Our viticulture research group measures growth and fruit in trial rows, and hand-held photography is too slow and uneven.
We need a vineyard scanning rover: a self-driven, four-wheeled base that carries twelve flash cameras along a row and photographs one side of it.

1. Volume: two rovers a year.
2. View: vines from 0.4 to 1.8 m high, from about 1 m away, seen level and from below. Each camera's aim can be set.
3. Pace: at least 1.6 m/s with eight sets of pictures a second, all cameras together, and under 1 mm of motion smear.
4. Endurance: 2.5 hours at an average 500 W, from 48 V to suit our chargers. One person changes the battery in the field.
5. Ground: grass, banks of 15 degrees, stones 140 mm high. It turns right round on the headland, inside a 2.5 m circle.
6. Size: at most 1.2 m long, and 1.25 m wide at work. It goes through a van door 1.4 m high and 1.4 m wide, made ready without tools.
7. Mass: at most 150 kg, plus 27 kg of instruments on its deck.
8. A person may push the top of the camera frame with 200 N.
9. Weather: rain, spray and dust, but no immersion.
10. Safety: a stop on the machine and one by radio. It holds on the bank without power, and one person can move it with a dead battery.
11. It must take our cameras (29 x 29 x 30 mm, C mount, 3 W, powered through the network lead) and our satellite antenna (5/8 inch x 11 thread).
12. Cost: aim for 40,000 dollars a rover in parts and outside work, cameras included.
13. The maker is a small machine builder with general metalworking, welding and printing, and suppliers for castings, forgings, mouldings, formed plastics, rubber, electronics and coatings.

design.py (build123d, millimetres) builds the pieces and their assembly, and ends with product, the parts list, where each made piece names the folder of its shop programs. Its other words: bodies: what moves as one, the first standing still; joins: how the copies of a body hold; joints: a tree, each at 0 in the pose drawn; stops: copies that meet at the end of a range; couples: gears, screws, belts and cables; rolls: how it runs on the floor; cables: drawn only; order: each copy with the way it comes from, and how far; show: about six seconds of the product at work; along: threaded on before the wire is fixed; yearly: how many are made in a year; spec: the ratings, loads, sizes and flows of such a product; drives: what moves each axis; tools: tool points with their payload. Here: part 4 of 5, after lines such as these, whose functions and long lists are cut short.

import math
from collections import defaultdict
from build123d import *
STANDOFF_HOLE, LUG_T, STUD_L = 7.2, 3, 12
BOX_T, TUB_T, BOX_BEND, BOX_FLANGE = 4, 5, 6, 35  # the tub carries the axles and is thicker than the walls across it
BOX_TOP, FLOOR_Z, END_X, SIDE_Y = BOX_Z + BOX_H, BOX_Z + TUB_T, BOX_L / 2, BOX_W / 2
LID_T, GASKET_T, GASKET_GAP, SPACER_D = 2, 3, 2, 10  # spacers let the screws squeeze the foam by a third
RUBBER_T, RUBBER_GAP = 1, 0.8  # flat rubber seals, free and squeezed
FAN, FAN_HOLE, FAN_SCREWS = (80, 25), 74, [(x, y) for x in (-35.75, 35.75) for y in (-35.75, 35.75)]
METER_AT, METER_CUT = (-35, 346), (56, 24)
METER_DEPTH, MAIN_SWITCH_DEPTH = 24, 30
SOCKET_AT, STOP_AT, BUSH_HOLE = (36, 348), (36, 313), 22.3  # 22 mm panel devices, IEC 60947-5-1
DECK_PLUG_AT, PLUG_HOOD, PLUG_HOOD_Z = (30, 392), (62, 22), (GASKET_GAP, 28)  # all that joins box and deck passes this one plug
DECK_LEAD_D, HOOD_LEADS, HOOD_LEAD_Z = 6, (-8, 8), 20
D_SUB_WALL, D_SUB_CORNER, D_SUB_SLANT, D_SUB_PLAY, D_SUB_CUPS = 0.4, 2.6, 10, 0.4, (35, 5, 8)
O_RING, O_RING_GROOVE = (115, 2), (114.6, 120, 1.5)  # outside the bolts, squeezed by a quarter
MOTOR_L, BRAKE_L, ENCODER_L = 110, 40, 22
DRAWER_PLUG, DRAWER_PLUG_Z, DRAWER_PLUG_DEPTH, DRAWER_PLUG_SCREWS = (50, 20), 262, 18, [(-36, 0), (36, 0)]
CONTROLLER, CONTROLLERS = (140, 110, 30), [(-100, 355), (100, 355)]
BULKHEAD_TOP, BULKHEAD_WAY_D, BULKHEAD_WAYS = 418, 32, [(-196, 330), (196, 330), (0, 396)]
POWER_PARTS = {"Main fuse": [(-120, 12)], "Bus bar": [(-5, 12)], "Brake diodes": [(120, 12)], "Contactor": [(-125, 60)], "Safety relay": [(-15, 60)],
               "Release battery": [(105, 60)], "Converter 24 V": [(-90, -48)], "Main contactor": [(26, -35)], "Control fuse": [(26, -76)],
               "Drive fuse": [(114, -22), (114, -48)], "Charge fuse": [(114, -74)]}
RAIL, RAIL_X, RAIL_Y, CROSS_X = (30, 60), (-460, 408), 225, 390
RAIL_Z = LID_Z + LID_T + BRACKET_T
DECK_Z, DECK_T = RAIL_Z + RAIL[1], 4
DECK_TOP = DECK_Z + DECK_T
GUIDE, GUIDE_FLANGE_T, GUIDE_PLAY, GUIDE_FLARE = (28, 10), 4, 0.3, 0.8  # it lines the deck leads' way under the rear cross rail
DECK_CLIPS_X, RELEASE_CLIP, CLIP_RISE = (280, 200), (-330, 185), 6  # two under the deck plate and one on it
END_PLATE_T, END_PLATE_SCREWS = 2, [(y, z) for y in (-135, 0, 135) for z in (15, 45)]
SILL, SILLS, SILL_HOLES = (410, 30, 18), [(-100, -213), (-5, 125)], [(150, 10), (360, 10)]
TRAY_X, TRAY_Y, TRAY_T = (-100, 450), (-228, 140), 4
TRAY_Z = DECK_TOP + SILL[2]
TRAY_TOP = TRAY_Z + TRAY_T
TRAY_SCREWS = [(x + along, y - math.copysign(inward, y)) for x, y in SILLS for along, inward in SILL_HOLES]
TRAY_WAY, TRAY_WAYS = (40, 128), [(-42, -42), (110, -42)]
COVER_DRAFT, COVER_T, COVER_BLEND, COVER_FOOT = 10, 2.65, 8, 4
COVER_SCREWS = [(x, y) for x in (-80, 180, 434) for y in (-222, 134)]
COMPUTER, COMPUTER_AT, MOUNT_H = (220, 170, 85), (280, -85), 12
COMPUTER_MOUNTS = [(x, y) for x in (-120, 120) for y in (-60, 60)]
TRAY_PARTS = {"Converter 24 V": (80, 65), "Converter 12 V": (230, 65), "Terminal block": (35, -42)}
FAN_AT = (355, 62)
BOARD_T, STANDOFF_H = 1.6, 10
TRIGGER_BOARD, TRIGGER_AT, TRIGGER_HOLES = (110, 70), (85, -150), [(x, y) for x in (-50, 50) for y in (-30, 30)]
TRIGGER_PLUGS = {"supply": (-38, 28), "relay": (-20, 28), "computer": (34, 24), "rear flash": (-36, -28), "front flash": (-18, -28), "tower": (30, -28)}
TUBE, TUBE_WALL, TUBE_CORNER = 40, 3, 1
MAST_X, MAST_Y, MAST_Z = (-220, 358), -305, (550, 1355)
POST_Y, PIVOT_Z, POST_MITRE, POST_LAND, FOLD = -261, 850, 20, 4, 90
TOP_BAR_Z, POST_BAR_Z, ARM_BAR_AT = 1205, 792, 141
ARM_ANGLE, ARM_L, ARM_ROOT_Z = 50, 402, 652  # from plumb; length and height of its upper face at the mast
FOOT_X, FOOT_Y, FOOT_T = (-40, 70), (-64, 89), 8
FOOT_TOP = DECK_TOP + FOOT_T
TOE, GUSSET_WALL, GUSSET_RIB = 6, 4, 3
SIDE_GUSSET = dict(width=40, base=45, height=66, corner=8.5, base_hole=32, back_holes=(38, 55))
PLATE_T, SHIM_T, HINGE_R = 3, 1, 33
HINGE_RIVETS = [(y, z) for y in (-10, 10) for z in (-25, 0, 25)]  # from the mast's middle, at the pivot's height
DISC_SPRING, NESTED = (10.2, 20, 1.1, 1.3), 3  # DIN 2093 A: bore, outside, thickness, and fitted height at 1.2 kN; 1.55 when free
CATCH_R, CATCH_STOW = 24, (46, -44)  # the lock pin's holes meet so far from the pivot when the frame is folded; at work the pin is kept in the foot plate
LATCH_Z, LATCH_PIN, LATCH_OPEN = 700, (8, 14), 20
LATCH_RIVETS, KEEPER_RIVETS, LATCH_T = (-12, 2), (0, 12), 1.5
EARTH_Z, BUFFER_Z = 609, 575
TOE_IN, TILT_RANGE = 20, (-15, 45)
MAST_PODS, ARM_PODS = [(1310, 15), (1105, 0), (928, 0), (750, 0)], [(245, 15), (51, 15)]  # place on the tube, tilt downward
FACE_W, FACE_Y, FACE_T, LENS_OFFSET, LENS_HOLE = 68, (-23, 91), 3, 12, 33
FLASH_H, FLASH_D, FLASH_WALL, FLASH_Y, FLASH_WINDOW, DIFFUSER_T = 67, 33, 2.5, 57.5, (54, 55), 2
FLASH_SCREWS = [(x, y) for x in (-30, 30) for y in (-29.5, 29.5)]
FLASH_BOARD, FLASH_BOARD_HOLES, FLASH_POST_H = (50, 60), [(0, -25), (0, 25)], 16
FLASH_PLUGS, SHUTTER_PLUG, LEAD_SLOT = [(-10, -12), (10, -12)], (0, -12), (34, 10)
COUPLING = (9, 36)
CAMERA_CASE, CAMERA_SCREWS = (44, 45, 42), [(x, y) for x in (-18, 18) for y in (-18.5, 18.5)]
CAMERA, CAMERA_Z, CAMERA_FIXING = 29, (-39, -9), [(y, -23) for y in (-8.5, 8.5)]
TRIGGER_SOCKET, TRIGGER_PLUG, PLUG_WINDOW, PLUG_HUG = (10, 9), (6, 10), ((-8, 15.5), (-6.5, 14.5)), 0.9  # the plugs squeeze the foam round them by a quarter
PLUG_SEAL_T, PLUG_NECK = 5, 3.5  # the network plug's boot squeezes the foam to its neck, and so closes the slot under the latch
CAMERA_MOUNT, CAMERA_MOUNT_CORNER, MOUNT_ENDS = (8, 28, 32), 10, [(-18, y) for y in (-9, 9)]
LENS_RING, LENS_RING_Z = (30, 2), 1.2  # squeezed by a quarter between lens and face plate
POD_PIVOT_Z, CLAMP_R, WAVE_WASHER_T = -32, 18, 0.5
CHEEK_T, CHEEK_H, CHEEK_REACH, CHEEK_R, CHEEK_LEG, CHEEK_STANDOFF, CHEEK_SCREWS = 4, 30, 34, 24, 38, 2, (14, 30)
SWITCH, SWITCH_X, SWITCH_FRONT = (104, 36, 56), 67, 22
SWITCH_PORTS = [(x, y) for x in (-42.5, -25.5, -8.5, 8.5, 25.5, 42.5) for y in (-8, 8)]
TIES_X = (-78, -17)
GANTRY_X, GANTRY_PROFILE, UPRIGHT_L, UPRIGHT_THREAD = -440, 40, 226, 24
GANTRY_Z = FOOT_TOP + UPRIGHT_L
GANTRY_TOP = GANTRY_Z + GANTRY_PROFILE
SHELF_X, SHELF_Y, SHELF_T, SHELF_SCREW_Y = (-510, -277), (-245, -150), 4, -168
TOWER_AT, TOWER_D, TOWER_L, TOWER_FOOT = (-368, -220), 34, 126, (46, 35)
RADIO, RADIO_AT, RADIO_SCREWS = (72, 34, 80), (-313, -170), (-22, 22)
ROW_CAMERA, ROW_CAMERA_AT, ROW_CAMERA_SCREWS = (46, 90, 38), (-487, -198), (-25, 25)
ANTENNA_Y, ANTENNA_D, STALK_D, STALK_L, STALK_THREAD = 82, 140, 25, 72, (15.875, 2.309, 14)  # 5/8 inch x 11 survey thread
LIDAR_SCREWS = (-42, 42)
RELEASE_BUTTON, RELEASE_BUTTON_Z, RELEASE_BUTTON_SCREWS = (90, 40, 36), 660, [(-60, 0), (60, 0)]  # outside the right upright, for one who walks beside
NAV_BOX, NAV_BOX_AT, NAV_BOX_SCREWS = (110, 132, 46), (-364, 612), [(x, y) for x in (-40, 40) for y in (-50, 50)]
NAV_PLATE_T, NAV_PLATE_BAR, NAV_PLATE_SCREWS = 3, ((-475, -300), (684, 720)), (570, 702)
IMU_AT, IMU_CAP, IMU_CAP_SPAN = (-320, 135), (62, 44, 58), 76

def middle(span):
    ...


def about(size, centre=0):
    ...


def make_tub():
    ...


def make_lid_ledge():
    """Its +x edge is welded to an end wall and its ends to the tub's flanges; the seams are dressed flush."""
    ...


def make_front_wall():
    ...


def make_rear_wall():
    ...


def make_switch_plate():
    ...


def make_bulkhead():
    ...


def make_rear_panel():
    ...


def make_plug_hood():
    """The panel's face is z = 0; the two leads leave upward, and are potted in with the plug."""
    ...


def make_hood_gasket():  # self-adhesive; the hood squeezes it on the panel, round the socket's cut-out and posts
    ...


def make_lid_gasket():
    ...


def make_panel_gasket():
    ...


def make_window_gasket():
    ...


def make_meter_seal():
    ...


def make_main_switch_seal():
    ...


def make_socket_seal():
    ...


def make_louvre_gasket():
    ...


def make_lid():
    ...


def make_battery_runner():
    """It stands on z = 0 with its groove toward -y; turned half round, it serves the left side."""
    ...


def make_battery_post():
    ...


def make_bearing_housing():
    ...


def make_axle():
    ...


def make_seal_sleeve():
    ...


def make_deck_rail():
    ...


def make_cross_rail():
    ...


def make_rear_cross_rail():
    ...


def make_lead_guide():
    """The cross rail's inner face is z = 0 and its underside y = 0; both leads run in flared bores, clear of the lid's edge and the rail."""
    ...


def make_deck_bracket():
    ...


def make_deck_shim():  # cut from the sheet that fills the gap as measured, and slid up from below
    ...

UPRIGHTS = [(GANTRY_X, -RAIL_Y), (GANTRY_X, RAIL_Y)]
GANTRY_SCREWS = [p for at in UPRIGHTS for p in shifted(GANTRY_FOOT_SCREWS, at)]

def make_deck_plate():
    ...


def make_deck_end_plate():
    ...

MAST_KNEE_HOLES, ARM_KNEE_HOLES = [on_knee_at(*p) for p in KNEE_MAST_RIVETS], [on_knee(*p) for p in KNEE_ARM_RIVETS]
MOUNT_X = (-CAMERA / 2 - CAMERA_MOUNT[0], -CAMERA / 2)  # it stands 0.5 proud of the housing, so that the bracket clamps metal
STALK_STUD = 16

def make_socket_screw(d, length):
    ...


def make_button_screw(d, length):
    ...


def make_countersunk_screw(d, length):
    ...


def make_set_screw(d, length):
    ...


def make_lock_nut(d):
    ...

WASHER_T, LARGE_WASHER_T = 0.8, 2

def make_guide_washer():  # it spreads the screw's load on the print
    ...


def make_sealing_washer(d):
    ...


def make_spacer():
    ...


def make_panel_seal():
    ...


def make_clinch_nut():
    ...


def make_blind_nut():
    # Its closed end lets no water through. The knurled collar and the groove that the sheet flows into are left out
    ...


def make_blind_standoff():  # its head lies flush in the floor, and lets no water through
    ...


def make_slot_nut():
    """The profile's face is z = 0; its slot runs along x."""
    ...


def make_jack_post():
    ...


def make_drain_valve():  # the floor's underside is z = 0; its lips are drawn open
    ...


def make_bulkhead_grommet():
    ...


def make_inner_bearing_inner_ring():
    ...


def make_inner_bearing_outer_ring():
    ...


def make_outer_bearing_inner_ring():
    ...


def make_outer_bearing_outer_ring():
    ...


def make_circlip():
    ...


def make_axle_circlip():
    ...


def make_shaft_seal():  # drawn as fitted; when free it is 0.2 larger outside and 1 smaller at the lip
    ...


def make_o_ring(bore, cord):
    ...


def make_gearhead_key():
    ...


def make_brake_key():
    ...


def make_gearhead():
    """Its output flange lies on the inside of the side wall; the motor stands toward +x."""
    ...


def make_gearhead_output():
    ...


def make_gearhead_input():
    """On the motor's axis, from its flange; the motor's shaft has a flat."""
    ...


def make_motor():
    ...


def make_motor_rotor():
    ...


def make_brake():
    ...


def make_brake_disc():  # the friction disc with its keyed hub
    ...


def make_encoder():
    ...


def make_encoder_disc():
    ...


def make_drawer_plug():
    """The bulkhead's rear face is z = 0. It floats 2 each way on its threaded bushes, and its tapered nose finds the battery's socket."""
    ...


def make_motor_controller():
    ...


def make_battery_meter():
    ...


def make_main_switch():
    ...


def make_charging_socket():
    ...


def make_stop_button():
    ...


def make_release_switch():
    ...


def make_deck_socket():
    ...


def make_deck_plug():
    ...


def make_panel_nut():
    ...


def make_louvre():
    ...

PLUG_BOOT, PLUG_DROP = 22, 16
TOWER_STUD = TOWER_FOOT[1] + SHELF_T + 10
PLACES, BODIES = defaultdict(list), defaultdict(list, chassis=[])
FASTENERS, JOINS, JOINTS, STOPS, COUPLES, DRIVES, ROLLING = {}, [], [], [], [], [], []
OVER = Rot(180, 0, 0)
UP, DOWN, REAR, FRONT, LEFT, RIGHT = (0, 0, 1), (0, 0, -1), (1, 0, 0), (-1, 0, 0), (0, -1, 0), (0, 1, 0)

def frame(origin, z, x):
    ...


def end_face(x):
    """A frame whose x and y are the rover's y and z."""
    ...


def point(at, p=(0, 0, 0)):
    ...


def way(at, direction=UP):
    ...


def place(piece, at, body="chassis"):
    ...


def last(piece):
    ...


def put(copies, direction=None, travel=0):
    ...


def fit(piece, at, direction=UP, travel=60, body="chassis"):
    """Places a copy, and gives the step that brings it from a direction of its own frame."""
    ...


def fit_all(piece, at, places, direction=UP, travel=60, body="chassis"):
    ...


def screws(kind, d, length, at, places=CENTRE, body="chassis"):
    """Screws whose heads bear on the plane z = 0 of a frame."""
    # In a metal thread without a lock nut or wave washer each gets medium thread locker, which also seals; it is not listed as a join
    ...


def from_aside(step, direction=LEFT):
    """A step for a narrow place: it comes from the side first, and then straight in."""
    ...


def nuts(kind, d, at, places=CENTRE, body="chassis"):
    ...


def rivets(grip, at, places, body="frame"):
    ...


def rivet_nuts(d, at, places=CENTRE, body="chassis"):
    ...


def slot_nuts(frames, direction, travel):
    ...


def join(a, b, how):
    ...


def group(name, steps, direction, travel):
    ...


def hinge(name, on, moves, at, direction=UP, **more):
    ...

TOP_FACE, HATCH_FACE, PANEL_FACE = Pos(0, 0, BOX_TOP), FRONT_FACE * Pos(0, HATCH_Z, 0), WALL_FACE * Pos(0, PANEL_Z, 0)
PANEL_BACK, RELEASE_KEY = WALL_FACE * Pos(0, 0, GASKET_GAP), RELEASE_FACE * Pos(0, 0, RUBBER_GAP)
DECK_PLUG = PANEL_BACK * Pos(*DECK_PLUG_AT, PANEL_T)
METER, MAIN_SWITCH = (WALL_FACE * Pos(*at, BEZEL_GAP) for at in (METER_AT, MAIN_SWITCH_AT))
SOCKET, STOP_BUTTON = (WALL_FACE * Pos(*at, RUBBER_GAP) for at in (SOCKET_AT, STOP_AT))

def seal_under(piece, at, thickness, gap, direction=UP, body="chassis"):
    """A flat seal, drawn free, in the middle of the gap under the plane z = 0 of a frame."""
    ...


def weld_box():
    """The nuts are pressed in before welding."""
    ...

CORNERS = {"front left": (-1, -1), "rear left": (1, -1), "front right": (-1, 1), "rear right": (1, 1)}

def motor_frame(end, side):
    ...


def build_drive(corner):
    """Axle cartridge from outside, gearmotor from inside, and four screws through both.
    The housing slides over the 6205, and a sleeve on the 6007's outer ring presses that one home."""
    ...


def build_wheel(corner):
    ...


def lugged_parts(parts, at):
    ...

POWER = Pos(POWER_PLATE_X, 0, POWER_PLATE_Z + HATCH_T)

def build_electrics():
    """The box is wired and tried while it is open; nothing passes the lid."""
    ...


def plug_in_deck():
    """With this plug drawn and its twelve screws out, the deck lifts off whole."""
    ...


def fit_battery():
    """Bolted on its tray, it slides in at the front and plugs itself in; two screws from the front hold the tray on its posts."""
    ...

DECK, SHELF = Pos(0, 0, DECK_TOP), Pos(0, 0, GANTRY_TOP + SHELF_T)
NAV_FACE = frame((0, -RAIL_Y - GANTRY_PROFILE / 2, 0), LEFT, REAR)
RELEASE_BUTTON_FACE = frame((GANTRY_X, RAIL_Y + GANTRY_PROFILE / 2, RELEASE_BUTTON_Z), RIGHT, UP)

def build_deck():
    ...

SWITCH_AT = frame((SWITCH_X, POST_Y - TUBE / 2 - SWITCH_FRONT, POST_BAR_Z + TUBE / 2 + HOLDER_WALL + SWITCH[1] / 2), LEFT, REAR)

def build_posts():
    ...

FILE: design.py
def build_gantry():
    bar_top, bar_bottom = frame((GANTRY_X, 0, GANTRY_TOP), UP, RIGHT), frame((GANTRY_X, 0, GANTRY_Z), DOWN, RIGHT)
    lidar = [(y, 0) for y in LIDAR_SCREWS]
    bar = [fit("Gantry bar", frame((GANTRY_X, 0, GANTRY_Z + GANTRY_PROFILE / 2), RIGHT, FRONT), None),
           slot_nuts([bar_top * Pos(y, 0, 0) for y in (SHELF_SCREW_Y, ANTENNA_Y)] + [bar_bottom * Pos(y, 0, 0) for y in LIDAR_SCREWS], RIGHT, 440),
           fit("Lidar", Pos(GANTRY_X, 0, GANTRY_Z), DOWN), screws("Button screw", 6, 12, bar_bottom * Pos(0, 0, 4), lidar),
           screws("Threaded rod", 6, 20, bar_top * Pos(ANTENNA_Y, 0, STALK_STUD - 3)), fit("Antenna stalk", bar_top * Pos(ANTENNA_Y, 0, 0), UP, 30),
           fit("Antenna", bar_top * Pos(ANTENNA_Y, 0, STALK_L), UP, 30)]
    under_shelf = Pos(0, 0, GANTRY_TOP)
    shelf = [fit("Gantry shelf", under_shelf, None), fit("Tower foot", SHELF * Pos(*TOWER_AT, 0)), fit("Signal tower", SHELF * Pos(*TOWER_AT, TOWER_FOOT[1])),
             nuts("Thin nut", 12, under_shelf * Pos(*TOWER_AT, 0) * OVER),
             fit("Radio stop", SHELF * Pos(*RADIO_AT, 0)), screws("Button screw", 4, 10, under_shelf * Pos(*RADIO_AT, 0) * OVER, [(x, 0) for x in RADIO_SCREWS]),
             fit("Row camera", under_shelf * Pos(*ROW_CAMERA_AT, 0), DOWN),
             screws("Button screw", 4, 10, SHELF * Pos(*ROW_CAMERA_AT, 0), [(0, y) for y in ROW_CAMERA_SCREWS])]
    box = NAV_FACE * Pos(*NAV_BOX_AT, 0)
    nav = [fit("Nav plate", NAV_FACE, None), fit("Nav box", box * Pos(0, 0, NAV_PLATE_T)), screws("Button screw", 4, 10, box * OVER, NAV_BOX_SCREWS)]
    imu, right_end, legs = DECK * Pos(*IMU_AT, 0), under_shelf * Pos(*UPRIGHTS[1], 0), []
    for name, at in zip(("left", "right"), UPRIGHTS):
        foot = DECK * Pos(*at, 0)
        legs += group(f"{name} upright", [fit("Gantry foot", foot, None), fit("Gantry upright", foot * Pos(0, 0, FOOT_T)),
                                          screws("Countersunk screw", 8, 25, foot * OVER)], UP, 60)
    return [*legs, screws("Button screw", 6, 20, DECK * Pos(0, 0, FOOT_T), GANTRY_SCREWS),
            slot_nuts([NAV_FACE * Pos(GANTRY_X, z, 0) * Rot(0, 0, 90) for z in NAV_PLATE_SCREWS], UP, 190),
            *group("nav box", nav, LEFT, 60), screws("Button screw", 6, 10, NAV_FACE * Pos(GANTRY_X, 0, NAV_PLATE_T), [(0, z) for z in NAV_PLATE_SCREWS]),
            slot_nuts([RELEASE_BUTTON_FACE * Pos(*at, 0) for at in RELEASE_BUTTON_SCREWS], UP, 160), fit("Release button", RELEASE_BUTTON_FACE),
            screws("Button screw", 6, 12, RELEASE_BUTTON_FACE * Pos(0, 0, 4), RELEASE_BUTTON_SCREWS),
            *group("gantry bar", bar, UP, 80), *group("shelf", shelf, UP, 60),
            screws("Button screw", 8, 60, SHELF, UPRIGHTS[:1]), screws("Button screw", 6, 12, SHELF, [(GANTRY_X, SHELF_SCREW_Y)]),
            fit("Large washer", right_end), screws("Button screw", 8, 60, right_end * Pos(0, 0, LARGE_WASHER_T)),
            *lugged_parts({"Inertial unit": IMU_AT}, DECK), fit("IMU cap", imu),
            screws("Button screw", 4, 8, imu * Pos(0, 0, LUG_T), [(x, 0) for x in about(IMU_CAP_SPAN)])]


TRAY = Pos(0, 0, TRAY_TOP)


def build_tray():
    computer, trigger, fan = TRAY * Pos(*COMPUTER_AT, 0), TRAY * Pos(*TRIGGER_AT, 0), TRAY * Pos(*FAN_AT, 0)
    steps = [put([place("Sill", Pos(x, y, DECK_TOP + SILL[2] / 2) * Rot(0 if y < 0 else 180, 0, 0)) for x, y in SILLS], UP, 60),
             fit("Tray", Pos(0, 0, TRAY_Z), RIGHT, 500), screws("Socket screw", 5, 30, TRAY, TRAY_SCREWS), fit_all("Edge grommet", TRAY, TRAY_WAYS, UP, 20),
             *lugged_parts(TRAY_PARTS, TRAY),
             fit("Fan", fan), screws("Socket screw", 4, 30, fan * Pos(0, 0, FAN[1]), FAN_SCREWS),
             fit_all("Standoff", trigger, TRIGGER_HOLES, UP, 20), fit("Trigger board", trigger * Pos(0, 0, STANDOFF_H)),
             screws("Button screw", 3, 6, trigger * Pos(0, 0, STANDOFF_H + BOARD_T), TRIGGER_HOLES),
             fit_all("Rubber mount", computer, COMPUTER_MOUNTS, UP, 20), fit("Computer", computer * Pos(0, 0, MOUNT_H), UP, 100),
             nuts("Washer", 4, computer * Pos(0, 0, MOUNT_H + LUG_T), COMPUTER_MOUNTS),
             screws("Button screw", 4, 8, computer * Pos(0, 0, MOUNT_H + LUG_T + WASHER_T), COMPUTER_MOUNTS)]
    return steps


def close_cover():
    flange = TRAY * Pos(0, 0, COVER_T)
    return [{"put": [place("Cover", TRAY)], "path": [[0, 0, 110], [0, 400, 0]]}, nuts("Washer", 4, flange, COVER_SCREWS),
            screws("Button screw", 4, 8, flange * Pos(0, 0, WASHER_T), COVER_SCREWS)]


MASTS = {"front": -1, "rear": 1}
ARM = Pos(0, MAST_Y - TUBE / 2, ARM_ROOT_Z) * Rot(-ARM_ANGLE, 0, 0) * Pos(0, TUBE / 2, -ARM_L)  # the arm's axis, from its lower end


def mast_x(side):
    return MAST_X[side > 0]


def tube_frame(side, on_arm=False):
    """The edge between the inner and the front wall of a mast or arm; y goes into the tube, z along it."""
    return Pos(mast_x(side) - side * TUBE / 2, 0, 0) * (ARM if on_arm else Pos(0, MAST_Y, 0)) * Pos(0, -TUBE / 2, 0)


def plate_faces(x, thickness):
    """For both walls of a mast: the frame of a plate on it, and the frame of the plate's outer face with the sign of y there."""
    for side in (-1, 1):
        plate = end_face(x + side * TUBE / 2 - (side < 0) * thickness) * Pos(MAST_Y, 0, 0)
        yield side, plate, end_face(x + side * (TUBE / 2 + thickness)) * Pos(MAST_Y, 0, 0) * Rot(0, 90 - 90 * side, 0)


def build_frame():
    start = MAST_X[0] + TUBE / 2
    upper = [fit("Crossbar", frame((start, MAST_Y, TOP_BAR_Z), REAR, LEFT), None, body="frame")]
    lower = [fit("Crossbar", ARM * frame((start, 0, ARM_BAR_AT), REAR, DOWN), None, body="frame")]
    for name, side in MASTS.items():
        upper.append(fit(f"{name.title()} mast", Pos(mast_x(side), MAST_Y, 0), (side, 0, 0), body="frame"))
        lower.append(fit(f"{name.title()} arm", Pos(mast_x(side), 0, 0) * ARM, (side, 0, 0), body="frame"))
        join(f"{name.title()} mast", "Crossbar-1", "weld")  # TIG
        join(f"{name.title()} arm", "Crossbar-2", "weld")
    steps = upper + group("arms", lower, LEFT, 60)
    for x in MAST_X:
        for side, plate, face in plate_faces(x, PLATE_T):
            steps += [fit("Knee plate", plate, (0, 0, side), 30, "frame"),
                      rivets(PLATE_T + TUBE_WALL, face, [(side * y, z) for y, z in MAST_KNEE_HOLES + ARM_KNEE_HOLES])]
        for side, plate, face in plate_faces(x, SHIM_T + PLATE_T):
            steps += [fit("Hinge shim", plate * Pos(0, PIVOT_Z, (side < 0) * PLATE_T), (0, 0, side), 30, "frame"),
                      fit("Hinge plate", plate * Pos(0, PIVOT_Z, (side > 0) * SHIM_T), (0, 0, side), 30, "frame"),
                      rivets(SHIM_T + PLATE_T + TUBE_WALL, face * Pos(0, PIVOT_Z, 0), HINGE_RIVETS)]
    order, reach = [], TUBE / 2 + SHIM_T + PLATE_T
    for k, x in enumerate(MAST_X, 1):
        order += [fit("Pivot sleeve", end_face(x) * Pos(POST_Y, PIVOT_Z, 0), UP, 50, "frame"),
                  fit("Buffer", frame((x, POST_Y - TUBE / 2, BUFFER_Z), RIGHT, REAR), DOWN, 30)]
        join("Buffer", f"Post-{k}", "glue")
    order += group("frame", steps, LEFT, 120)
    for (name, side), x in zip(MASTS.items(), MAST_X):
        pivot, latch, keeper = end_face(x) * Pos(POST_Y, PIVOT_Z, 0), Pos(x + TUBE / 2, POST_Y, LATCH_Z), Pos(x + TUBE / 2, MAST_Y, LATCH_Z)
        head, nut = pivot * Pos(0, 0, reach), pivot * Pos(0, 0, -reach) * OVER
        stack = Pos(0, 0, DISC_SPRING[3] + (NESTED - 1) * DISC_SPRING[2])
        order += [*[fit("Disc spring", at * Pos(0, 0, k * DISC_SPRING[2]), UP, 15, "frame") for at in (head, nut) for k in range(NESTED)],
                  screws("Socket screw", 10, 70, head * stack, body="frame"), nuts("Lock nut", 10, nut * stack, body="frame"),
                  fit("Latch keeper", keeper, REAR, 30, "frame"), rivets(LATCH_T + TUBE_WALL, keeper * end_face(LATCH_T), [(y, 0) for y in KEEPER_RIVETS]),
                  put([place("Latch", latch), place("Latch hook", latch, f"{name} latch")], REAR, 30),
                  from_aside(rivets(LATCH_T + TUBE_WALL, latch * end_face(LATCH_T), [(y, 0) for y in LATCH_RIVETS], "chassis"))]
        hinge(f"{name} latch", "chassis", f"{name} latch", latch * Pos(*LATCH_PIN, 0), range=[0, LATCH_OPEN], holds_by=[last("Latch"), last("Latch hook")])
    order.append(fit("Catch pin", Pos(MAST_X[1], POST_Y, FOOT_TOP) * Pos(*CATCH_STOW, 0), UP, 30))
    join("Catch pin", "Foot plate", "snap")
    FASTENERS["Socket screw M10x70"]["finish"] = "blackened steel"
    # The latches lock the frame upright. The nested disc springs give 3.6 kN, and 30 N m of friction on the four bush flanges (18 when wet or worn):
    # it stays where it is let go against the 10.7 N m of its weight, and folded the catch pin locks it; only the latch is listed
    hinge("fold", "chassis", "frame", Pos(middle(MAST_X), POST_Y, PIVOT_Z), FRONT, range=[0, FOLD], after={f"{name} latch": LATCH_OPEN for name in MASTS},
          holds_by=[last("Latch hook"), last("Latch keeper")])
    STOPS.extend([{"joint": "fold", "at": 0, "between": ["Rear mast-1", last("Buffer")]}, {"joint": "fold", "at": FOLD, "between": ["Rear mast-1", last("Post")]}])
    return order


PODS = [(*pod, False) for pod in MAST_PODS] + [(*pod, True) for pod in ARM_PODS]
PURPLE_PODS = [("rear", 3), ("front", 4)]


def pod_frames(side, number):
    """The bracket's bend, the pivot on the mount's outer face, and the lens behind the face plate."""
    along, tilt, on_arm = PODS[number - 1]
    bend = tube_frame(side, on_arm) * Pos(0, -CHEEK_STANDOFF, along)
    pivot = bend * Rot(0, 0, -side * TOE_IN) * Pos(0, -CHEEK_REACH, 0) * Rot(tilt, 0, 0)
    return bend, pivot, pivot * Pos(-side * MOUNT_X[0], POD_PIVOT_Z, 0) * Rot(90, 0, 0)


def flash_frame(side, number):
    return pod_frames(side, number)[2] * Pos(-side * LENS_OFFSET, FLASH_Y, -DIFFUSER_T - FLASH_D)


def case_frame(side, number):
    """Camera, mount and housing, with the mount toward the bracket."""
    return pod_frames(side, number)[2] * Rot(0, 0, 90 - 90 * side)


def plug_frame(side, number, at=(0, 0)):
    return case_frame(side, number) * Pos(*at, CAMERA_Z[0]) * Rot(0, 180, 0)

def build_pod(name, number):
    side, pod, tilt = MASTS[name], f"{name} pod {number}", PODS[number - 1][1]
    bend, pivot, lens = pod_frames(side, number)
    case, flash, face = case_frame(side, number), flash_frame(side, number), lens * Pos(0, 0, FACE_T)
    inward, pins = frame((0, 0, 0), (-side, 0, 0), LEFT), [(0, 0), (CLAMP_R, 0)]
    housing, plate, angled = ("Camera housing", "Face plate", "Angled plug") if side > 0 else ("Front camera housing", "Front face plate", "Front angled plug")
    steps = [fit(housing, case, None, body=pod), fit("Camera mount", case, FRONT, 20, pod),
             screws("Button screw", 3, 8, case * Pos(0, 0, -CAMERA_CASE[2]) * OVER, MOUNT_ENDS, pod),
             {"put": [place("Mount sealant", case, pod)], "in_place": "poured"}]
    lamp = [fit("Purple flash housing" if (name, number) in PURPLE_PODS else "Flash housing", flash, None, body=pod),
            fit("Lead grommet", flash, DOWN, 15, pod), fit("Flash board", flash * Pos(0, 0, FLASH_POST_H), UP, 30, pod),
            screws("Tapping screw", 2.9, 9.5, flash * Pos(0, 0, FLASH_POST_H + BOARD_T), FLASH_BOARD_HOLES, pod),
            seal_under("Flash gasket", flash * Pos(0, 0, FLASH_D), RUBBER_T, RUBBER_GAP, UP, pod),
            fit("Diffuser", flash * Pos(0, 0, FLASH_D), UP, 20, pod),
            fit(plate, lens, UP, 20, pod),
            screws("Tapping screw", 2.9, 13, flash * Pos(0, 0, FLASH_D + DIFFUSER_T + FACE_T), FLASH_SCREWS, pod)]
    steps += [fit("Camera", case, UP, 50, pod),
              screws("Countersunk screw", 3, 12, case * end_face(MOUNT_X[0]) * Rot(0, 180, 0), CAMERA_FIXING, pod),
              fit("Plug seal", case * Pos(0, 0, CAMERA_Z[0] - PLUG_SEAL_T), DOWN, 15, pod),
              put([place(piece, case, pod) for piece in ("Lens", "Lens glass")], way(case), 20), seal_under("Camera gasket", case, RUBBER_T, RUBBER_GAP, UP, pod),
              *group(f"{pod} flash", lamp, way(lens), 60), screws("Tapping screw", 2.9, 13, face, CAMERA_SCREWS, pod),
              fit("Lens ring", lens * Pos(0, 0, LENS_RING_Z), UP, 20, pod), fit("Lens hood", lens, UP, 20, pod),
              fit("Trigger plug", plug_frame(side, number, TRIGGER_SOCKET), UP, 20, pod), fit(angled, plug_frame(side, number), UP, 20, pod),
              put([place(f"{name.title()} pod bracket", bend, "frame")], way(pivot * inward), 40),
              nuts("Wave washer", 4, pivot * inward * Pos(0, 0, CHEEK_T), pins, pod),
              screws("Socket screw", 4, 10, pivot * inward * Pos(0, 0, CHEEK_T + WAVE_WASHER_T), pins, pod)]
    join("Mount sealant", housing, "glue")
    join("Mount sealant", "Camera mount", "glue")
    join("Lens hood", "Lens", "glue")
    join("Plug seal", "Camera", "glue")
    join(angled, "Camera", "snap")
    clamp, span = [last("Socket screw M4x10"), last(f"{name.title()} pod bracket")], [end - tilt for end in TILT_RANGE]
    hinge(pod, "frame", pod, pivot, REAR, range=span, holds_by=clamp)
    STOPS.extend({"joint": pod, "at": end, "between": clamp} for end in span)
    holes, ahead = [(-y, 0) for y in CHEEK_SCREWS], way(bend, LEFT)
    return [from_aside(rivet_nuts(5, bend * inward, holes, "frame"), ahead), *group(pod, steps, ahead, 120),
            from_aside(screws("Button screw", 5, 16, bend * inward * Pos(0, 0, CHEEK_T), holes, "frame"), ahead)]


CLIPS = [(1220, False), (1042, False), (864, False), (150, True), (345, True)]


LANE_Y, FEED_LANE, BOW_ACROSS, BOW_Y, FEED_COUPLING = -5, 7, -40, -13, 226
# The belly of a flash lead's slack: across the tube, into it, along it from the pod's grommet, and its lean from the tube's line
INLET_SLACK, MAST_OUTLET_SLACK, ARM_OUTLET_SLACK = (-12, -4, -12, 45), (-32, 0, 23, -70), (-40, -4, 13, -40)


def coupling_frames(side):
    """The flash chain parts in the open before each pod, from the top pod down; z runs up the tube."""
    places = []
    for (high, _, high_on_arm), (low, _, on_arm) in zip(PODS, PODS[1:]):
        along = middle((low, high)) if on_arm == high_on_arm else low + 70
        places.append(tube_frame(side, on_arm) * Pos(side * BOW_ACROSS, BOW_Y, along + FLASH_Y + SHUTTER_PLUG[1]))
    return [*places, tube_frame(side, True) * Pos(side * FEED_LANE, LANE_Y, FEED_COUPLING)]


def fit_clips():
    steps = []
    for name, side in MASTS.items():
        for along, on_arm in CLIPS:
            steps.append(fit("Cable clip", tube_frame(side, on_arm) * Pos(side * TUBE / 2, 0, along) * Rot(90, 0, 0), UP, 20, "frame"))
            join("Cable clip", f"{name.title()} {'arm' if on_arm else 'mast'}", "glue")
        *between, first = coupling_frames(side)
        steps += [*[fit("Flash coupling", at, LEFT, 40, "frame") for at in between], fit("Flash coupling", first, (side, 0, 0), 60, "frame")]
    for x in TIES_X:
        steps.append({"put": [place("Cable tie", frame((x, POST_Y, POST_BAR_Z), REAR, RIGHT))], "in_place": "tied"})
        join("Cable tie", "Post bar", "tie")
    return steps


ORDER = [*weld_box(), *[step for corner in CORNERS for step in build_drive(corner)], *build_electrics(), *build_deck(),
         *[step for corner in CORNERS for step in build_wheel(corner)], *build_posts(), *build_gantry(), *build_tray(), *close_cover(), *build_frame(),
         *[step for name in MASTS for number in range(1, len(PODS) + 1) for step in build_pod(name, number)], *fit_clips(), *plug_in_deck(), *fit_battery()]


# ---------------------------------------------------------------- cables

BLUE, RED, DARK, GREY, WHITE, ORANGE = (f"{colour} plastic" for colour in ("#1f6fc0", "#a3222a", "#17181a", "#8d949c", "#e8e8e4", "#e0731c"))
LONGEST_BEND = 60


def run(*corners, body="chassis"):
    """A stretch of cable that is fast to one body, its corners rounded as widely as their legs allow."""
    corners = [Vector(corner) for corner in corners]
    corners[1:-1] = [b for a, b, c in zip(corners, corners[1:], corners[2:]) if (b - a).get_angle(c - b) > 1]
    legs = [b - a for a, b in zip(corners, corners[1:])]
    ways = [leg.normalized() for leg in legs]
    turns = [0, *(math.tan(math.radians(a.get_angle(b)) / 2) for a, b in zip(ways, ways[1:])), 0]
    stations = [(corners[0], ways[0])]
    for k in range(1, len(legs)):
        radius = min(LONGEST_BEND, legs[k - 1].length / (turns[k - 1] + turns[k]), legs[k].length / (turns[k] + turns[k + 1]))
        apex = corners[k] + (ways[k] - ways[k - 1]).normalized() * radius * (math.hypot(1, turns[k]) - 1)
        stations += [(corners[k] - ways[k - 1] * radius * turns[k], ways[k - 1]), (apex, (ways[k - 1] + ways[k]).normalized()),
                     (corners[k] + ways[k] * radius * turns[k], ways[k])]
    stations.append((corners[-1], ways[-1]))
    kept = [here for here, ahead in zip(stations[1:], stations[2:]) if (ahead[0] - here[0]).length > 2 and (here[0] - corners[0]).length > 2]
    return [[body, [round(v, 2) for v in at], [round(v, 4) for v in along]] for at, along in (stations[0], *kept, stations[-1])]


def held(body, at, p, direction):
    return [[body, point(at, p), way(at, direction)]]


def lead(d, finish, *stretches):
    """Between its stretches a lead hangs free."""
    return {"d": d, "finish": finish, "through": [station for stretch in stretches for station in stretch]}


def wire(d, finish, *corners):
    return lead(d, finish, run(*corners))


def arch(a, b, z):
    """From one upright terminal over to another."""
    return [a, (*a[:2], z), (*b[:2], z), b]


def on_power(piece, x, height, y=0, copy=0):
    return point(POWER * Pos(*POWER_PARTS[piece][copy], 0), (x, y, height))


def behind_panel(device, depth, y=0, z=0):
    return [point(device, (y, z, -depth - reach)) for reach in (45, 0)]


def on_deck_socket(y):
    return behind_panel(DECK_PLUG, D_SUB_CUPS[2], y)


def rising(terminal, z):
    return [terminal, (*terminal[:2], z)]


def on_controller(side, y, signal=False, reach=40):
    """A corner in front of a controller's terminal and the terminal; y counts toward the side wall."""
    x, z = BOX_T / 2 + CONTROLLER[2] + (8 if signal else 12), CONTROLLERS[0][1] + (36 if signal else -38)
    return [(x + reach, side * (CONTROLLERS[1][0] + y), z), (x, side * (CONTROLLERS[1][0] + y), z)]


BIGHT_X, BIGHT_Y, BIGHT_Z = 250, 130, 310


def to_panel(start, side, onward):
    """Round a bight over the gearmotors, so that the rear panel can be drawn 150 mm with its leads on."""
    x, _, level = onward[0]
    return [*start, (BIGHT_X, side * BIGHT_Y, start[-1][2]), (x, side * BIGHT_Y, level), *onward]


def to_controller(terminal, socket):
    return [*rising(terminal, socket[0][2]), *socket]


FRONT_BAY_Z = BULKHEAD_WAYS[2][1]


def to_front_bay(lane):
    """Through the bulkhead's middle way, and forward beside the battery."""
    return [(70, lane, FRONT_BAY_Z), (lane - 70, lane, FRONT_BAY_Z), (lane - 70, 140 + lane, FRONT_BAY_Z)]


def on_diodes(x, y):
    return on_power("Brake diodes", x, 24, y)


def release_leads():
    """One series path: release battery, key, stop button, the deck plug to the release button and back, diodes. The key also opens the stop loop."""
    to_key = [[*to_front_bay(across + 2.5), *behind_panel(RELEASE_KEY, 45, -across)] for across in (-5, 0, 5)]
    plus, minus = (on_power("Release battery", x, 68) for x in (12, 0))
    return [wire(4, ORANGE, *rising(plus, FRONT_BAY_Z), *to_key[1]),
            wire(4, ORANGE, *to_panel(to_key[2][::-1], 1, behind_panel(STOP_BUTTON, 40, 5))),
            wire(4, ORANGE, *behind_panel(STOP_BUTTON, 40, 0, 6)[::-1], *on_deck_socket(-7)),
            wire(4, ORANGE, *to_panel(rising(on_diodes(24, -6), 385), 1, on_deck_socket(7))),
            wire(4, DARK, *arch(minus, on_diodes(24, 6), 280)),
            wire(4, DARK, *rising(on_power("Safety relay", 33, 70), FRONT_BAY_Z), *to_key[0])]


def power_leads():
    plus, minus = ((BOX_T / 2 + 26, y, DRAWER_PLUG_Z) for y in (12, -12))
    fuse_in, fuse_out = (on_power("Main fuse", x, 38) for x in (-25, 25))
    charge_in, charge_out = (on_power("Charge fuse", x, 28) for x in (-16, 16))
    control_in, control_out = (on_power("Control fuse", x, 28) for x in (-16, 16))
    main_in, main_out = (on_power("Main contactor", x, 68) for x in (-14, 14))
    main_coil, main_return = (on_power("Main contactor", 0, 58, y) for y in (-18, 18))
    battery_minus, drive_minus, branches, bus_plus = (on_power("Bus bar", x, 28) for x in (-30, -10, 10, 30))
    switched, live = (on_power("Contactor", x, 68) for x in (-14, 14))
    coil, supply, left, right, deck, button = (on_power("Safety relay", x, 70) for x in range(-33, 23, 11))
    output, socket = on_power("Converter 24 V", 45, 32), behind_panel(SOCKET, 26)
    fan = point(HATCH_FACE, (0, FAN[0] / 2, GASKET_GAP - FAN[1] / 2))
    leads = [wire(8, RED, plus, (fuse_in[0], *plus[1:]), fuse_in),
             wire(8, DARK, minus, (110, *minus[1:]), *rising(battery_minus, DRAWER_PLUG_Z)[::-1]),
             wire(8, RED, *arch(fuse_out, main_in, BIGHT_Z)), wire(8, RED, *arch(main_out, bus_plus, BIGHT_Z)), wire(8, RED, *arch(bus_plus, live, 295)),
             wire(4, RED, *arch(fuse_out, control_in, 275)),
             wire(4, RED, *to_panel(rising(control_out, 300), -1, behind_panel(MAIN_SWITCH, MAIN_SWITCH_DEPTH, -10))),
             wire(4, RED, *to_panel(rising(main_coil, 320), -1, behind_panel(MAIN_SWITCH, MAIN_SWITCH_DEPTH, 10, 5))),
             wire(4, DARK, *arch(main_return, battery_minus, 285)),
             wire(4, RED, *arch(fuse_out, charge_in, 280)),
             wire(4, RED, *to_panel(rising(charge_out, SOCKET_AT[1]), 1, socket)), wire(4, DARK, *to_panel(rising(battery_minus, SOCKET_AT[1] + 8), 1, socket)),
             wire(4, DARK, *to_panel(rising(branches, METER_AT[1]), -1, behind_panel(METER, METER_DEPTH))),
             wire(5, DARK, *arch(branches, on_power("Converter 24 V", -45, 32), 245)),
             wire(4, DARK, *arch(output, supply, 280)), wire(4, DARK, *arch(output, on_power("Release battery", -12, 68), 285)),
             wire(4, DARK, *arch(on_power("Contactor", 0, 58, 18), coil, 280)),
             wire(4, DARK, *to_panel(rising(button, 330), 1, behind_panel(STOP_BUTTON, 40, -3, -5))),
             wire(4, DARK, *rising(on_power("Converter 24 V", 45, 32, -20), FRONT_BAY_Z), *to_front_bay(-7.5), (fan[0] + 40, 132, 375), (fan[0], 0, 375), fan),
             wire(5, WHITE, *to_panel(rising(branches, 375), -1, on_deck_socket(-14))),
             wire(5, BLUE, *to_panel(rising(deck, DECK_PLUG_AT[1]), 1, on_deck_socket(14))),
             wire(4, BLUE, *to_panel(on_controller(1, -20, True)[::-1], 1, on_deck_socket(0))),
             wire(4, BLUE, *on_controller(-1, -44, True, 25)[::-1], *on_controller(1, -44, True, 25))]
    for copy, side, enable in ((0, 1, right), (1, -1, left)):
        drive_in, drive_out = (on_power("Drive fuse", x, 28, copy=copy) for x in (-16, 16))
        leads += [wire(7, RED, *arch(switched, drive_in, 290 + 8 * copy)), wire(7, RED, *to_controller(drive_out, on_controller(side, -38, reach=70))),
                  wire(7, DARK, *to_controller(drive_minus, on_controller(side, -50, reach=70))),
                  wire(4, GREY, *to_controller(enable, on_controller(side, -32, True, 50))),
                  wire(4, DARK, *to_controller(on_diodes(0, 6 * side), on_controller(side, 6, True, 60)))]
    return leads


def motor_leads(end, side):
    """Phases with Hall lines and encoder go to the controller, the brake to the diodes; those of the front motors pass the bulkhead."""
    motor, (way_y, way_z) = motor_frame(end, side), BULKHEAD_WAYS[1]
    diodes = [(200, side * 150, 300), *rising(on_diodes(-18 - 6 * end, 6 * side), 300)[::-1]]
    terminals = [(8, ORANGE, (0, 48, 80), on_controller(side, 25 - 15 * end, False, 50), 317, 0, -7), (4, DARK, (0, 37, MOTOR_L + 22), diodes, 300, -6, 5),
                 (4, GREY, (0, 28, MOTOR_L + BRAKE_L + 11), on_controller(side, 28 - 12 * end, True, 30), 330, 6, 5)]
    leads = []
    for d, colour, terminal, onward, level, across, up in terminals:
        start, through = point(motor, terminal), [(x, side * (way_y + across), way_z + up) for x in (-35, min(onward[0][0], 100))]
        leads.append(wire(d, colour, *([*rising(start, way_z + up), *through] if end < 0 else rising(start, level)), *onward))
    return leads


DECK_LANE_Z, TRAY_LANE_Z, WAY_X = DECK_TOP + 5, TRAY_TOP + 50, TRAY_WAYS[0][0]


def from_deck(y):
    """Under the tray's front edge and up into the cover's nose."""
    return [(TRAY_X[0] - 15, y, DECK_LANE_Z), (WAY_X, y, DECK_LANE_Z), (WAY_X, y, TRAY_LANE_Z)]


def to_computer(y, z=TRAY_LANE_Z):
    return (COMPUTER_AT[0] - COMPUTER[0] / 2, y, z)


def to_trigger(plug, z=TRAY_LANE_Z):
    return rising(point(TRAY * Pos(*TRIGGER_AT, STANDOFF_H + BOARD_T), (*TRIGGER_PLUGS[plug], 0)), z)[::-1]


def on_converter(piece, x, y=0):
    return point(TRAY * Pos(*TRAY_PARTS[piece], 32), (x, y, 0))


def on_terminals(x, y, z):
    return rising(point(TRAY * Pos(*TRAY_PARTS["Terminal block"], 24), (x, y, 0)), z)


def tray_leads():
    big, small = "Converter 24 V", "Converter 12 V"
    leads = [wire(5, DARK, *arch(on_converter(big, 45, 20), on_converter(small, -45, 20), TRAY_LANE_Z + 5)),
             wire(5, RED, *rising(on_converter(big, 45, -10), 600), (125, -12, 600), to_computer(-12, 600)),
             wire(4, RED, *rising(on_converter(big, -45, 20), 600), *to_trigger("supply", 600)),
             wire(4, RED, *rising(on_converter(big, -45, 5), 590), *on_terminals(-6, 6, 590)[::-1]),
             wire(4, DARK, *arch(on_converter(big, 45, 5), point(TRAY * Pos(*FAN_AT, FAN[1]), (-39, 0, 0)), TRAY_LANE_Z + 15)),
             wire(4, GREY, to_computer(-126, 590), *to_trigger("computer", 590)),
             wire(4, BLUE, *on_terminals(20, 6, 590), (130, -45, 590), to_computer(-45, 590)),
             wire(4, WHITE, *on_terminals(6, -6, 590), *to_trigger("relay", 590))]
    for x, y, onward in ((-15, -45, on_terminals(-20, -3, TRAY_LANE_Z)[::-1]), (15, -85, [to_computer(-85)])):  # stop contacts, and drive commands
        radio = point(SHELF * Pos(*RADIO_AT, 0), (x, RADIO[1] / 2, 15))
        leads.append(wire(4, DARK, radio, (radio[0], -125, radio[2]), (radio[0], -125, DECK_LANE_Z), (-250, y, DECK_LANE_Z), *from_deck(y), *onward))
    supply_x, supply_z = TRAY_WAYS[1][0], TRAY_TOP + 18
    ends = [(WHITE, [(supply_x, -20, 470), (supply_x, -20, supply_z), (supply_x, TRAY_PARTS[big][1] - 35, supply_z)]),
            (BLUE, [(90, 30, 470), (100, -72, 470), (100, -72, 580), *on_terminals(20, -6, 580)[::-1]])]
    for across, (colour, above) in zip(HOOD_LEADS, ends):  # through the guide, and through both clips under the deck plate
        start = point(DECK_PLUG, (across, PLUG_HOOD[1] / 2, HOOD_LEAD_Z))
        clipped = [(x, start[1], DECK_Z - CLIP_RISE) for x in (DECK_CLIPS_X[0] + 25, DECK_CLIPS_X[1] - 25)]
        enters, leaves, beyond = ((x, start[1], RAIL_Z) for x in (END_X + END_PLATE_T, CROSS_X - RAIL[0] / 2 - GUIDE_FLANGE_T, CROSS_X - 45))
        leads.append(lead(DECK_LEAD_D, colour, run(*rising(start, RAIL_Z), enters), run(leaves, beyond, *clipped, *above)))
    button, (clip_x, clip_y), clip_z = point(RELEASE_BUTTON_FACE, (-RELEASE_BUTTON[0] / 2, 0, 24)), RELEASE_CLIP, DECK_TOP + CLIP_RISE
    leads.append(wire(4, ORANGE, *rising(button, 560), (GANTRY_X + 45, button[1] - 20, 545), (GANTRY_X + 50, clip_y, clip_z), (clip_x + 90, clip_y, clip_z),
                      (clip_x + 90, 12, DECK_LANE_Z), *from_deck(12), *on_terminals(-20, 6, TRAY_LANE_Z)[::-1]))
    return leads


def gantry_leads():
    nav = [point(NAV_FACE * Pos(*NAV_BOX_AT, NAV_PLATE_T), (x, -NAV_BOX[1] / 2 + 0.5, 20)) for x in (-36, 0, 30)]
    tower, under_nav = point(SHELF * Pos(*TOWER_AT, 0), (0, 0, TOWER_FOOT[1] - TOWER_STUD)), DECK_TOP + 14
    camera, behind = (ROW_CAMERA_AT[0], ROW_CAMERA_AT[1] + 25, GANTRY_TOP - ROW_CAMERA[2]), GANTRY_X + GANTRY_PROFILE / 2 + 5
    antenna, lidar = (behind + 12, ANTENNA_Y, GANTRY_TOP + STALK_L + 9), (GANTRY_X + 32.5, 0, GANTRY_Z - 18)
    return [wire(5, DARK, *rising(antenna, GANTRY_Z + 20), (behind, -190, GANTRY_Z + 20), (behind, -190, under_nav), *rising(nav[0], under_nav)[::-1]),
            wire(5, BLUE, *rising(nav[1], under_nav), (nav[1][0], -25, DECK_LANE_Z), *from_deck(-25), to_computer(-25)),
            wire(4, DARK, *rising(nav[2], under_nav), (nav[2][0], 4, DECK_LANE_Z), *from_deck(4), (150, 12, TRAY_LANE_Z + 15),
                 *rising(on_converter("Converter 12 V", -45, -20), TRAY_LANE_Z + 15)[::-1]),
            wire(4, GREY, *rising(tower, DECK_LANE_Z), (-300, -55, DECK_LANE_Z), *from_deck(-55), (10, -70, TRAY_LANE_Z), *to_trigger("tower")),
            wire(4, DARK, *rising(camera, GANTRY_Z - 40), (behind + 20, camera[1], GANTRY_Z - 50), (behind + 20, camera[1], DECK_LANE_Z), (-340, -35, DECK_LANE_Z),
                 *from_deck(-35), to_computer(-35)),
            wire(5, DARK, lidar, (lidar[0] + 25, 0, lidar[2]), (lidar[0] + 25, -15, DECK_LANE_Z), *from_deck(-15), to_computer(-15)),
            wire(4, DARK, (IMU_AT[0], IMU_AT[1] - 15, DECK_LANE_Z + 2), (IMU_AT[0], -5, DECK_LANE_Z), *from_deck(-5), to_computer(-5))]


BAR_BACK = POST_Y + TUBE / 2 + 3


def down_the_post(k):
    """Along the back of the bar through its ties, and down behind the front post to the tray."""
    z, y = POST_BAR_Z + 6 * (1 - k), -65 - 10 * k
    return [(TIES_X[0] - 22 + 5 * k, BAR_BACK, z), (TIES_X[0] - 24 + 5 * k, BAR_BACK, 735), (-178 + 6 * k, BAR_BACK + 8, 610), (-160 + 6 * k, -160, DECK_LANE_Z + 8),
            (-150 + 6 * k, y, DECK_LANE_Z), *from_deck(y)[1:]]


def switch_leads():
    uplink, supply = (point(SWITCH_AT, (x, 0, -SWITCH[2])) for x in (40, 20))
    behind = uplink[1] + 24
    slack = [(supply[0], behind, 750), (20, -235, 690), (-70, -245, 655), (-85, -250, 595), (20, -250, 600), (35, -245, 545), (-125, -235, 535), (-130, -95, DECK_LANE_Z)]
    return [wire(5, BLUE, uplink, (uplink[0], behind, uplink[2]), (uplink[0], behind, POST_BAR_Z), (30, BAR_BACK, POST_BAR_Z), *down_the_post(1), to_computer(-75)),
            wire(4, GREY, supply, (supply[0], behind, supply[2]), *slack, *from_deck(-95)[1:], (10, -60, TRAY_LANE_Z + 20),
                 *rising(on_converter("Converter 24 V", -45, -20), TRAY_LANE_Z + 20)[::-1])]


GATHER_Z, LEAD_LANES, LOOP_LANE = {1: 690, -1: 787}, (33, 27, 21, 15), 55


def on_tube(side, across, along, on_arm=False, out=LANE_Y):
    return point(tube_frame(side, on_arm), (side * across, out, along))


def over_knee(side, across):
    """Where a lane of the arm meets the same lane of the mast."""
    return on_tube(side, across, ARM_ROOT_Z - LANE_Y * math.tan(math.radians(ARM_ANGLE / 2)))


def camera_lead(name, number):
    """From the angled plug, with a bow or loop for the pod's tilt, along the tube, and in a hanging bundle over to the switch."""
    side, (along, _, on_arm) = MASTS[name], PODS[number - 1]
    above = not on_arm and along > GATHER_Z[side]
    lane = LEAD_LANES[number - 1 if above else len(PODS) - number]
    z = GATHER_Z[side] + (3 + LEAD_LANES[0] - lane) * (1 if above else -1)
    leaving = [on_tube(side, lane, z), on_tube(side, -25, z, out=LANE_Y - 3)]
    if not above:
        low = along - (38 if on_arm else 40)  # the plug points down, so the lead turns back in a loop
        loop = [on_tube(side, 37, low, on_arm, -10), on_tube(side, LOOP_LANE, low, on_arm), on_tube(side, LOOP_LANE, along - 4, on_arm)]
        back = [on_tube(side, lane, along + 45, True), over_knee(side, lane), leaving[0]] if on_arm else [on_tube(side, LOOP_LANE, z)]
        path = run(*loop, *back, leaving[1], body="frame")
    elif along - z > 120:
        bow = held("frame", tube_frame(side), (side * (lane + 25), -22, along - 64), DOWN)
        path = bow + run(on_tube(side, lane, along - 110), *leaving, body="frame")
    else:
        path = held("frame", tube_frame(side), (-side * 25, -16, z), (-side, 0, 0))
    column, row = divmod(number - 1, 2)
    port = point(SWITCH_AT, (side * (SWITCH_PORTS[-1][0] - 17 * column), SWITCH_PORTS[1 - row][1], PLUG_BOOT))
    corner = (port[0], port[1] - 20 - (6 * column if side < 0 else 16 * (1 - row)), port[2])
    start = (corner[0] - 32, corner[1], PIVOT_Z + 12) if side < 0 else (corner[0], corner[1], POST_BAR_Z + 17)
    return lead(4.5, BLUE, held(f"{name} pod {number}", plug_frame(side, number), (0, -side * PLUG_DROP, 11), (0, -side, 0)), path, run(start, corner, port))


def flash_plug(name, number, inlet):
    side = MASTS[name]
    x, y = FLASH_PLUGS[(side > 0) == inlet]
    ends = [point(flash_frame(side, number), (x, y, z)) for z in (FLASH_POST_H, -1.5)]
    return run(*ends[::-1] if inlet else ends, body=f"{name} pod {number}")


def flash_bow(side, along, on_arm, heading=UP, out=BOW_Y):
    return held("frame", tube_frame(side, on_arm), (side * BOW_ACROSS, out, along), heading)


def flash_slack(side, number, inlet):
    """A free bow between a pod and its coupling, long enough for the pod's whole tilt."""
    along, _, on_arm = PODS[number - 1]
    across, out, rise, lean = INLET_SLACK if inlet else ARM_OUTLET_SLACK if on_arm else MAST_OUTLET_SLACK
    belly = tube_frame(side, on_arm) * Pos(side * across, out, along + FLASH_Y + FLASH_PLUGS[0][1] + rise) * Rot(0, side * lean, 0)
    return held("frame", belly, (0, 0, 0), UP)


def in_coupling(at, end, heading):
    """The stretch of a lead inside one half of a coupling."""
    return [station for z in sorted((end, end * COUPLING[1] / 2), reverse=heading == DOWN) for station in held("frame", at, (0, 0, z), heading)]


def flash_leads(name):
    """Supply, return and trigger go down to the lowest pod, and from pod to pod up the mast in free bows that let each tilt."""
    side, slot = MASTS[name], FLASH_Y + FLASH_PLUGS[0][1]
    x, z, k, lowest = SWITCH_X + side * 68, GATHER_Z[side] - 5, 1 - side, PODS[-1][0] + slot
    over_bar = [(x, BAR_BACK, POST_BAR_Z + 6 * (1 - k)), (x, BAR_BACK + 3, POST_BAR_Z + 56), (x, POST_Y - 40, POST_BAR_Z + 56)]
    feed = run(*to_trigger(f"{name} flash")[::-1], *down_the_post(k)[::-1], *over_bar)
    *couplings, first = coupling_frames(side)
    down = run(on_tube(side, -25, z, out=-10), on_tube(side, FEED_LANE, z, out=-10), over_knee(side, FEED_LANE), point(first, (0, 0, 1)), body="frame")
    leads = [lead(4, RED, feed, down),
             lead(4, RED, in_coupling(first, -1, DOWN), flash_bow(side, lowest + 35, True, DOWN, BOW_Y + 5), flash_plug(name, len(PODS), True))]
    for number, at in enumerate(couplings, 1):
        (high, _, high_on_arm), (_, _, low_on_arm) = PODS[number - 1], PODS[number]
        bow = flash_bow(side, high + slot - 78, False) if low_on_arm != high_on_arm else flash_slack(side, number, True)
        leads += [lead(4, RED, flash_plug(name, number + 1, False), flash_slack(side, number + 1, False), in_coupling(at, -1, UP)),
                  lead(4, RED, in_coupling(at, 1, UP), bow, flash_plug(name, number, True))]
    return leads


def shutter_lead(name, number):
    """From the flash board to the trigger input of the camera under it."""
    side = MASTS[name]
    plug, flash = plug_frame(side, number, TRIGGER_SOCKET), flash_frame(side, number)
    return lead(2.5, GREY, run(*[point(plug, (0, 0, TRIGGER_PLUG[1] + z)) for z in (0, 9)], point(plug, (0, side * 32 - TRIGGER_SOCKET[1], TRIGGER_PLUG[1] + 9)),
                               *[point(flash, (*SHUTTER_PLUG, z)) for z in (-14, FLASH_POST_H)], body=f"{name} pod {number}"))


def earth_strap(x):
    screw = (x + TUBE / 2 + SIDE_GUSSET["base_hole"], POST_Y + 5, FOOT_TOP + GUSSET_WALL + 4)
    return wire(4, DARK, (x + TUBE / 2 + 2.75, POST_Y, EARTH_Z), (screw[0] - 14, POST_Y, EARTH_Z), (screw[0], screw[1] + 3, EARTH_Z - 50), screw)


CABLES = [*power_leads(), *release_leads(), *[cable for corner in CORNERS.values() for cable in motor_leads(*corner)], *tray_leads(), *gantry_leads(), *switch_leads(),
          *[make(name, number) for make in (camera_lead, shutter_lead) for name in MASTS for number in range(1, len(PODS) + 1)], *[cable for name in MASTS for cable in flash_leads(name)],
          *map(earth_strap, MAST_X)]


def copies(piece, shape):
    return [at * shape for at in PLACES[piece]]


if __name__ == "__main__":
    assembly = Compound(children=[
        *copies("Tub", make_tub()),  # Tub
        *copies("Blind nut", make_blind_nut()),  # Blind nut
        *copies("Blind standoff", make_blind_standoff()),  # Blind standoff
        *copies("Bulkhead", make_bulkhead()),  # Bulkhead
        *copies("Battery runner", make_battery_runner()),  # Battery runner
        *copies("Battery post", make_battery_post()),  # Battery post
        *copies("Front wall", make_front_wall()),  # Front wall
        *copies("Rear wall", make_rear_wall()),  # Rear wall
        *copies("Lid ledge", make_lid_ledge()),  # Lid ledge
        *copies("Axle", make_axle()),  # Axle
        *copies("Inner bearing inner ring", make_inner_bearing_inner_ring()),  # Inner bearing inner ring
        *copies("Inner bearing outer ring", make_inner_bearing_outer_ring()),  # Inner bearing outer ring
        *copies("Outer bearing inner ring", make_outer_bearing_inner_ring()),  # Outer bearing inner ring
        *copies("Outer bearing outer ring", make_outer_bearing_outer_ring()),  # Outer bearing outer ring
        *copies("Bearing housing", make_bearing_housing()),  # Bearing housing
        *copies("Circlip", make_circlip()),  # Circlip

        *copies("Axle circlip", make_axle_circlip()),  # Axle circlip
        *copies("O-ring", make_o_ring(*O_RING)),  # O-ring
        *copies("Seal sleeve", make_seal_sleeve()),  # Seal sleeve
        *copies("Shaft seal", make_shaft_seal()),  # Shaft seal
        *copies("Gearhead", make_gearhead()),  # Gearhead
        *copies("Gearhead output", make_gearhead_output()),  # Gearhead output
        *copies("Gearhead input", make_gearhead_input()),  # Gearhead input
        *copies("Gearhead key", make_gearhead_key()),  # Gearhead key
        *copies("Motor", make_motor()),  # Motor
        *copies("Motor rotor", make_motor_rotor()),  # Motor rotor
        *copies("Socket screw M5x20", make_socket_screw(5, 20)),  # Socket screw M5x20
        *copies("Set screw M5x6", make_set_screw(5, 6)),  # Set screw M5x6
        *copies("Brake", make_brake()),  # Brake
        *copies("Brake disc", make_brake_disc()),  # Brake disc
        *copies("Brake key", make_brake_key()),  # Brake key
        *copies("Socket screw M4x45", make_socket_screw(4, 45)),  # Socket screw M4x45
        *copies("Encoder", make_encoder()),  # Encoder
        *copies("Encoder disc", make_encoder_disc()),  # Encoder disc
        *copies("Set screw M3x4", make_set_screw(3, 4)),  # Set screw M3x4
        *copies("Socket screw M3x25", make_socket_screw(3, 25)),  # Socket screw M3x25
        *copies("Sealing washer M8", make_sealing_washer(8)),  # Sealing washer M8
        *copies("Socket screw M8x30", make_socket_screw(8, 30)),  # Socket screw M8x30
        *copies("Bulkhead grommet", make_bulkhead_grommet()),  # Bulkhead grommet
        *copies("Drain valve", make_drain_valve()),  # Drain valve
        *copies("Drawer plug", make_drawer_plug()),  # Drawer plug
        *copies("Release switch", make_release_switch()),  # Release switch
        *copies("Panel seal", make_panel_seal()),  # Panel seal
        *copies("Motor controller", make_motor_controller()),  # Motor controller
        *copies("Button screw M4x10", make_button_screw(4, 10)),  # Button screw M4x10
        *copies("Rear panel", make_rear_panel()),  # Rear panel
        *copies("Panel gasket", make_panel_gasket()),  # Panel gasket
        *copies("Switch plate", make_switch_plate()),  # Switch plate
        *copies("Window gasket", make_window_gasket()),  # Window gasket
        *copies("Meter seal", make_meter_seal()),  # Meter seal
        *copies("Main switch seal", make_main_switch_seal()),  # Main switch seal
        *copies("Socket seal", make_socket_seal()),  # Socket seal
        *copies("Deck socket", make_deck_socket()),  # Deck socket
        *copies("Deck plug", make_deck_plug()),  # Deck plug
        *copies("Plug hood", make_plug_hood()),  # Plug hood
        *copies("Hood gasket", make_hood_gasket()),  # Hood gasket
        *copies("Jack post", make_jack_post()),  # Jack post
        *copies("Battery meter", make_battery_meter()),  # Battery meter
        *copies("Main switch", make_main_switch()),  # Main switch
        *copies("Charging socket", make_charging_socket()),  # Charging socket
        *copies("Panel nut", make_panel_nut()),  # Panel nut
        *copies("Stop button", make_stop_button()),  # Stop button
        *copies("Lid", make_lid()),  # Lid
        *copies("Louvre", make_louvre()),  # Louvre
        *copies("Louvre gasket", make_louvre_gasket()),  # Louvre gasket
        *copies("Socket screw M4x25", make_socket_screw(4, 25)),  # Socket screw M4x25
        *copies("Lock nut M4", make_lock_nut(4)),  # Lock nut M4
        *copies("Lid gasket", make_lid_gasket()),  # Lid gasket
        *copies("Spacer", make_spacer()),  # Spacer
        *copies("Button screw M5x14", make_button_screw(5, 14)),  # Button screw M5x14
        *copies("Cross rail", make_cross_rail()),  # Cross rail
        *copies("Rear cross rail", make_rear_cross_rail()),  # Rear cross rail
        *copies("Lead guide", make_lead_guide()),  # Lead guide
        *copies("Guide washer", make_guide_washer()),  # Guide washer
        *copies("Slot nut", make_slot_nut()),  # Slot nut
        *copies("Deck plate", make_deck_plate()),  # Deck plate
        *copies("Clinch nut", make_clinch_nut()),  # Clinch nut
        *copies("Deck rail", make_deck_rail()),  # Deck rail
        *copies("Deck bracket", make_deck_bracket()),  # Deck bracket
        *copies("Deck shim", make_deck_shim()),  # Deck shim
        *copies("Countersunk screw M6x14", make_countersunk_screw(6, 14)),  # Countersunk screw M6x14
        *copies("Button screw M6x12", make_button_screw(6, 12)),  # Button screw M6x12
        *copies("Deck end plate", make_deck_end_plate()),  # Deck end plate
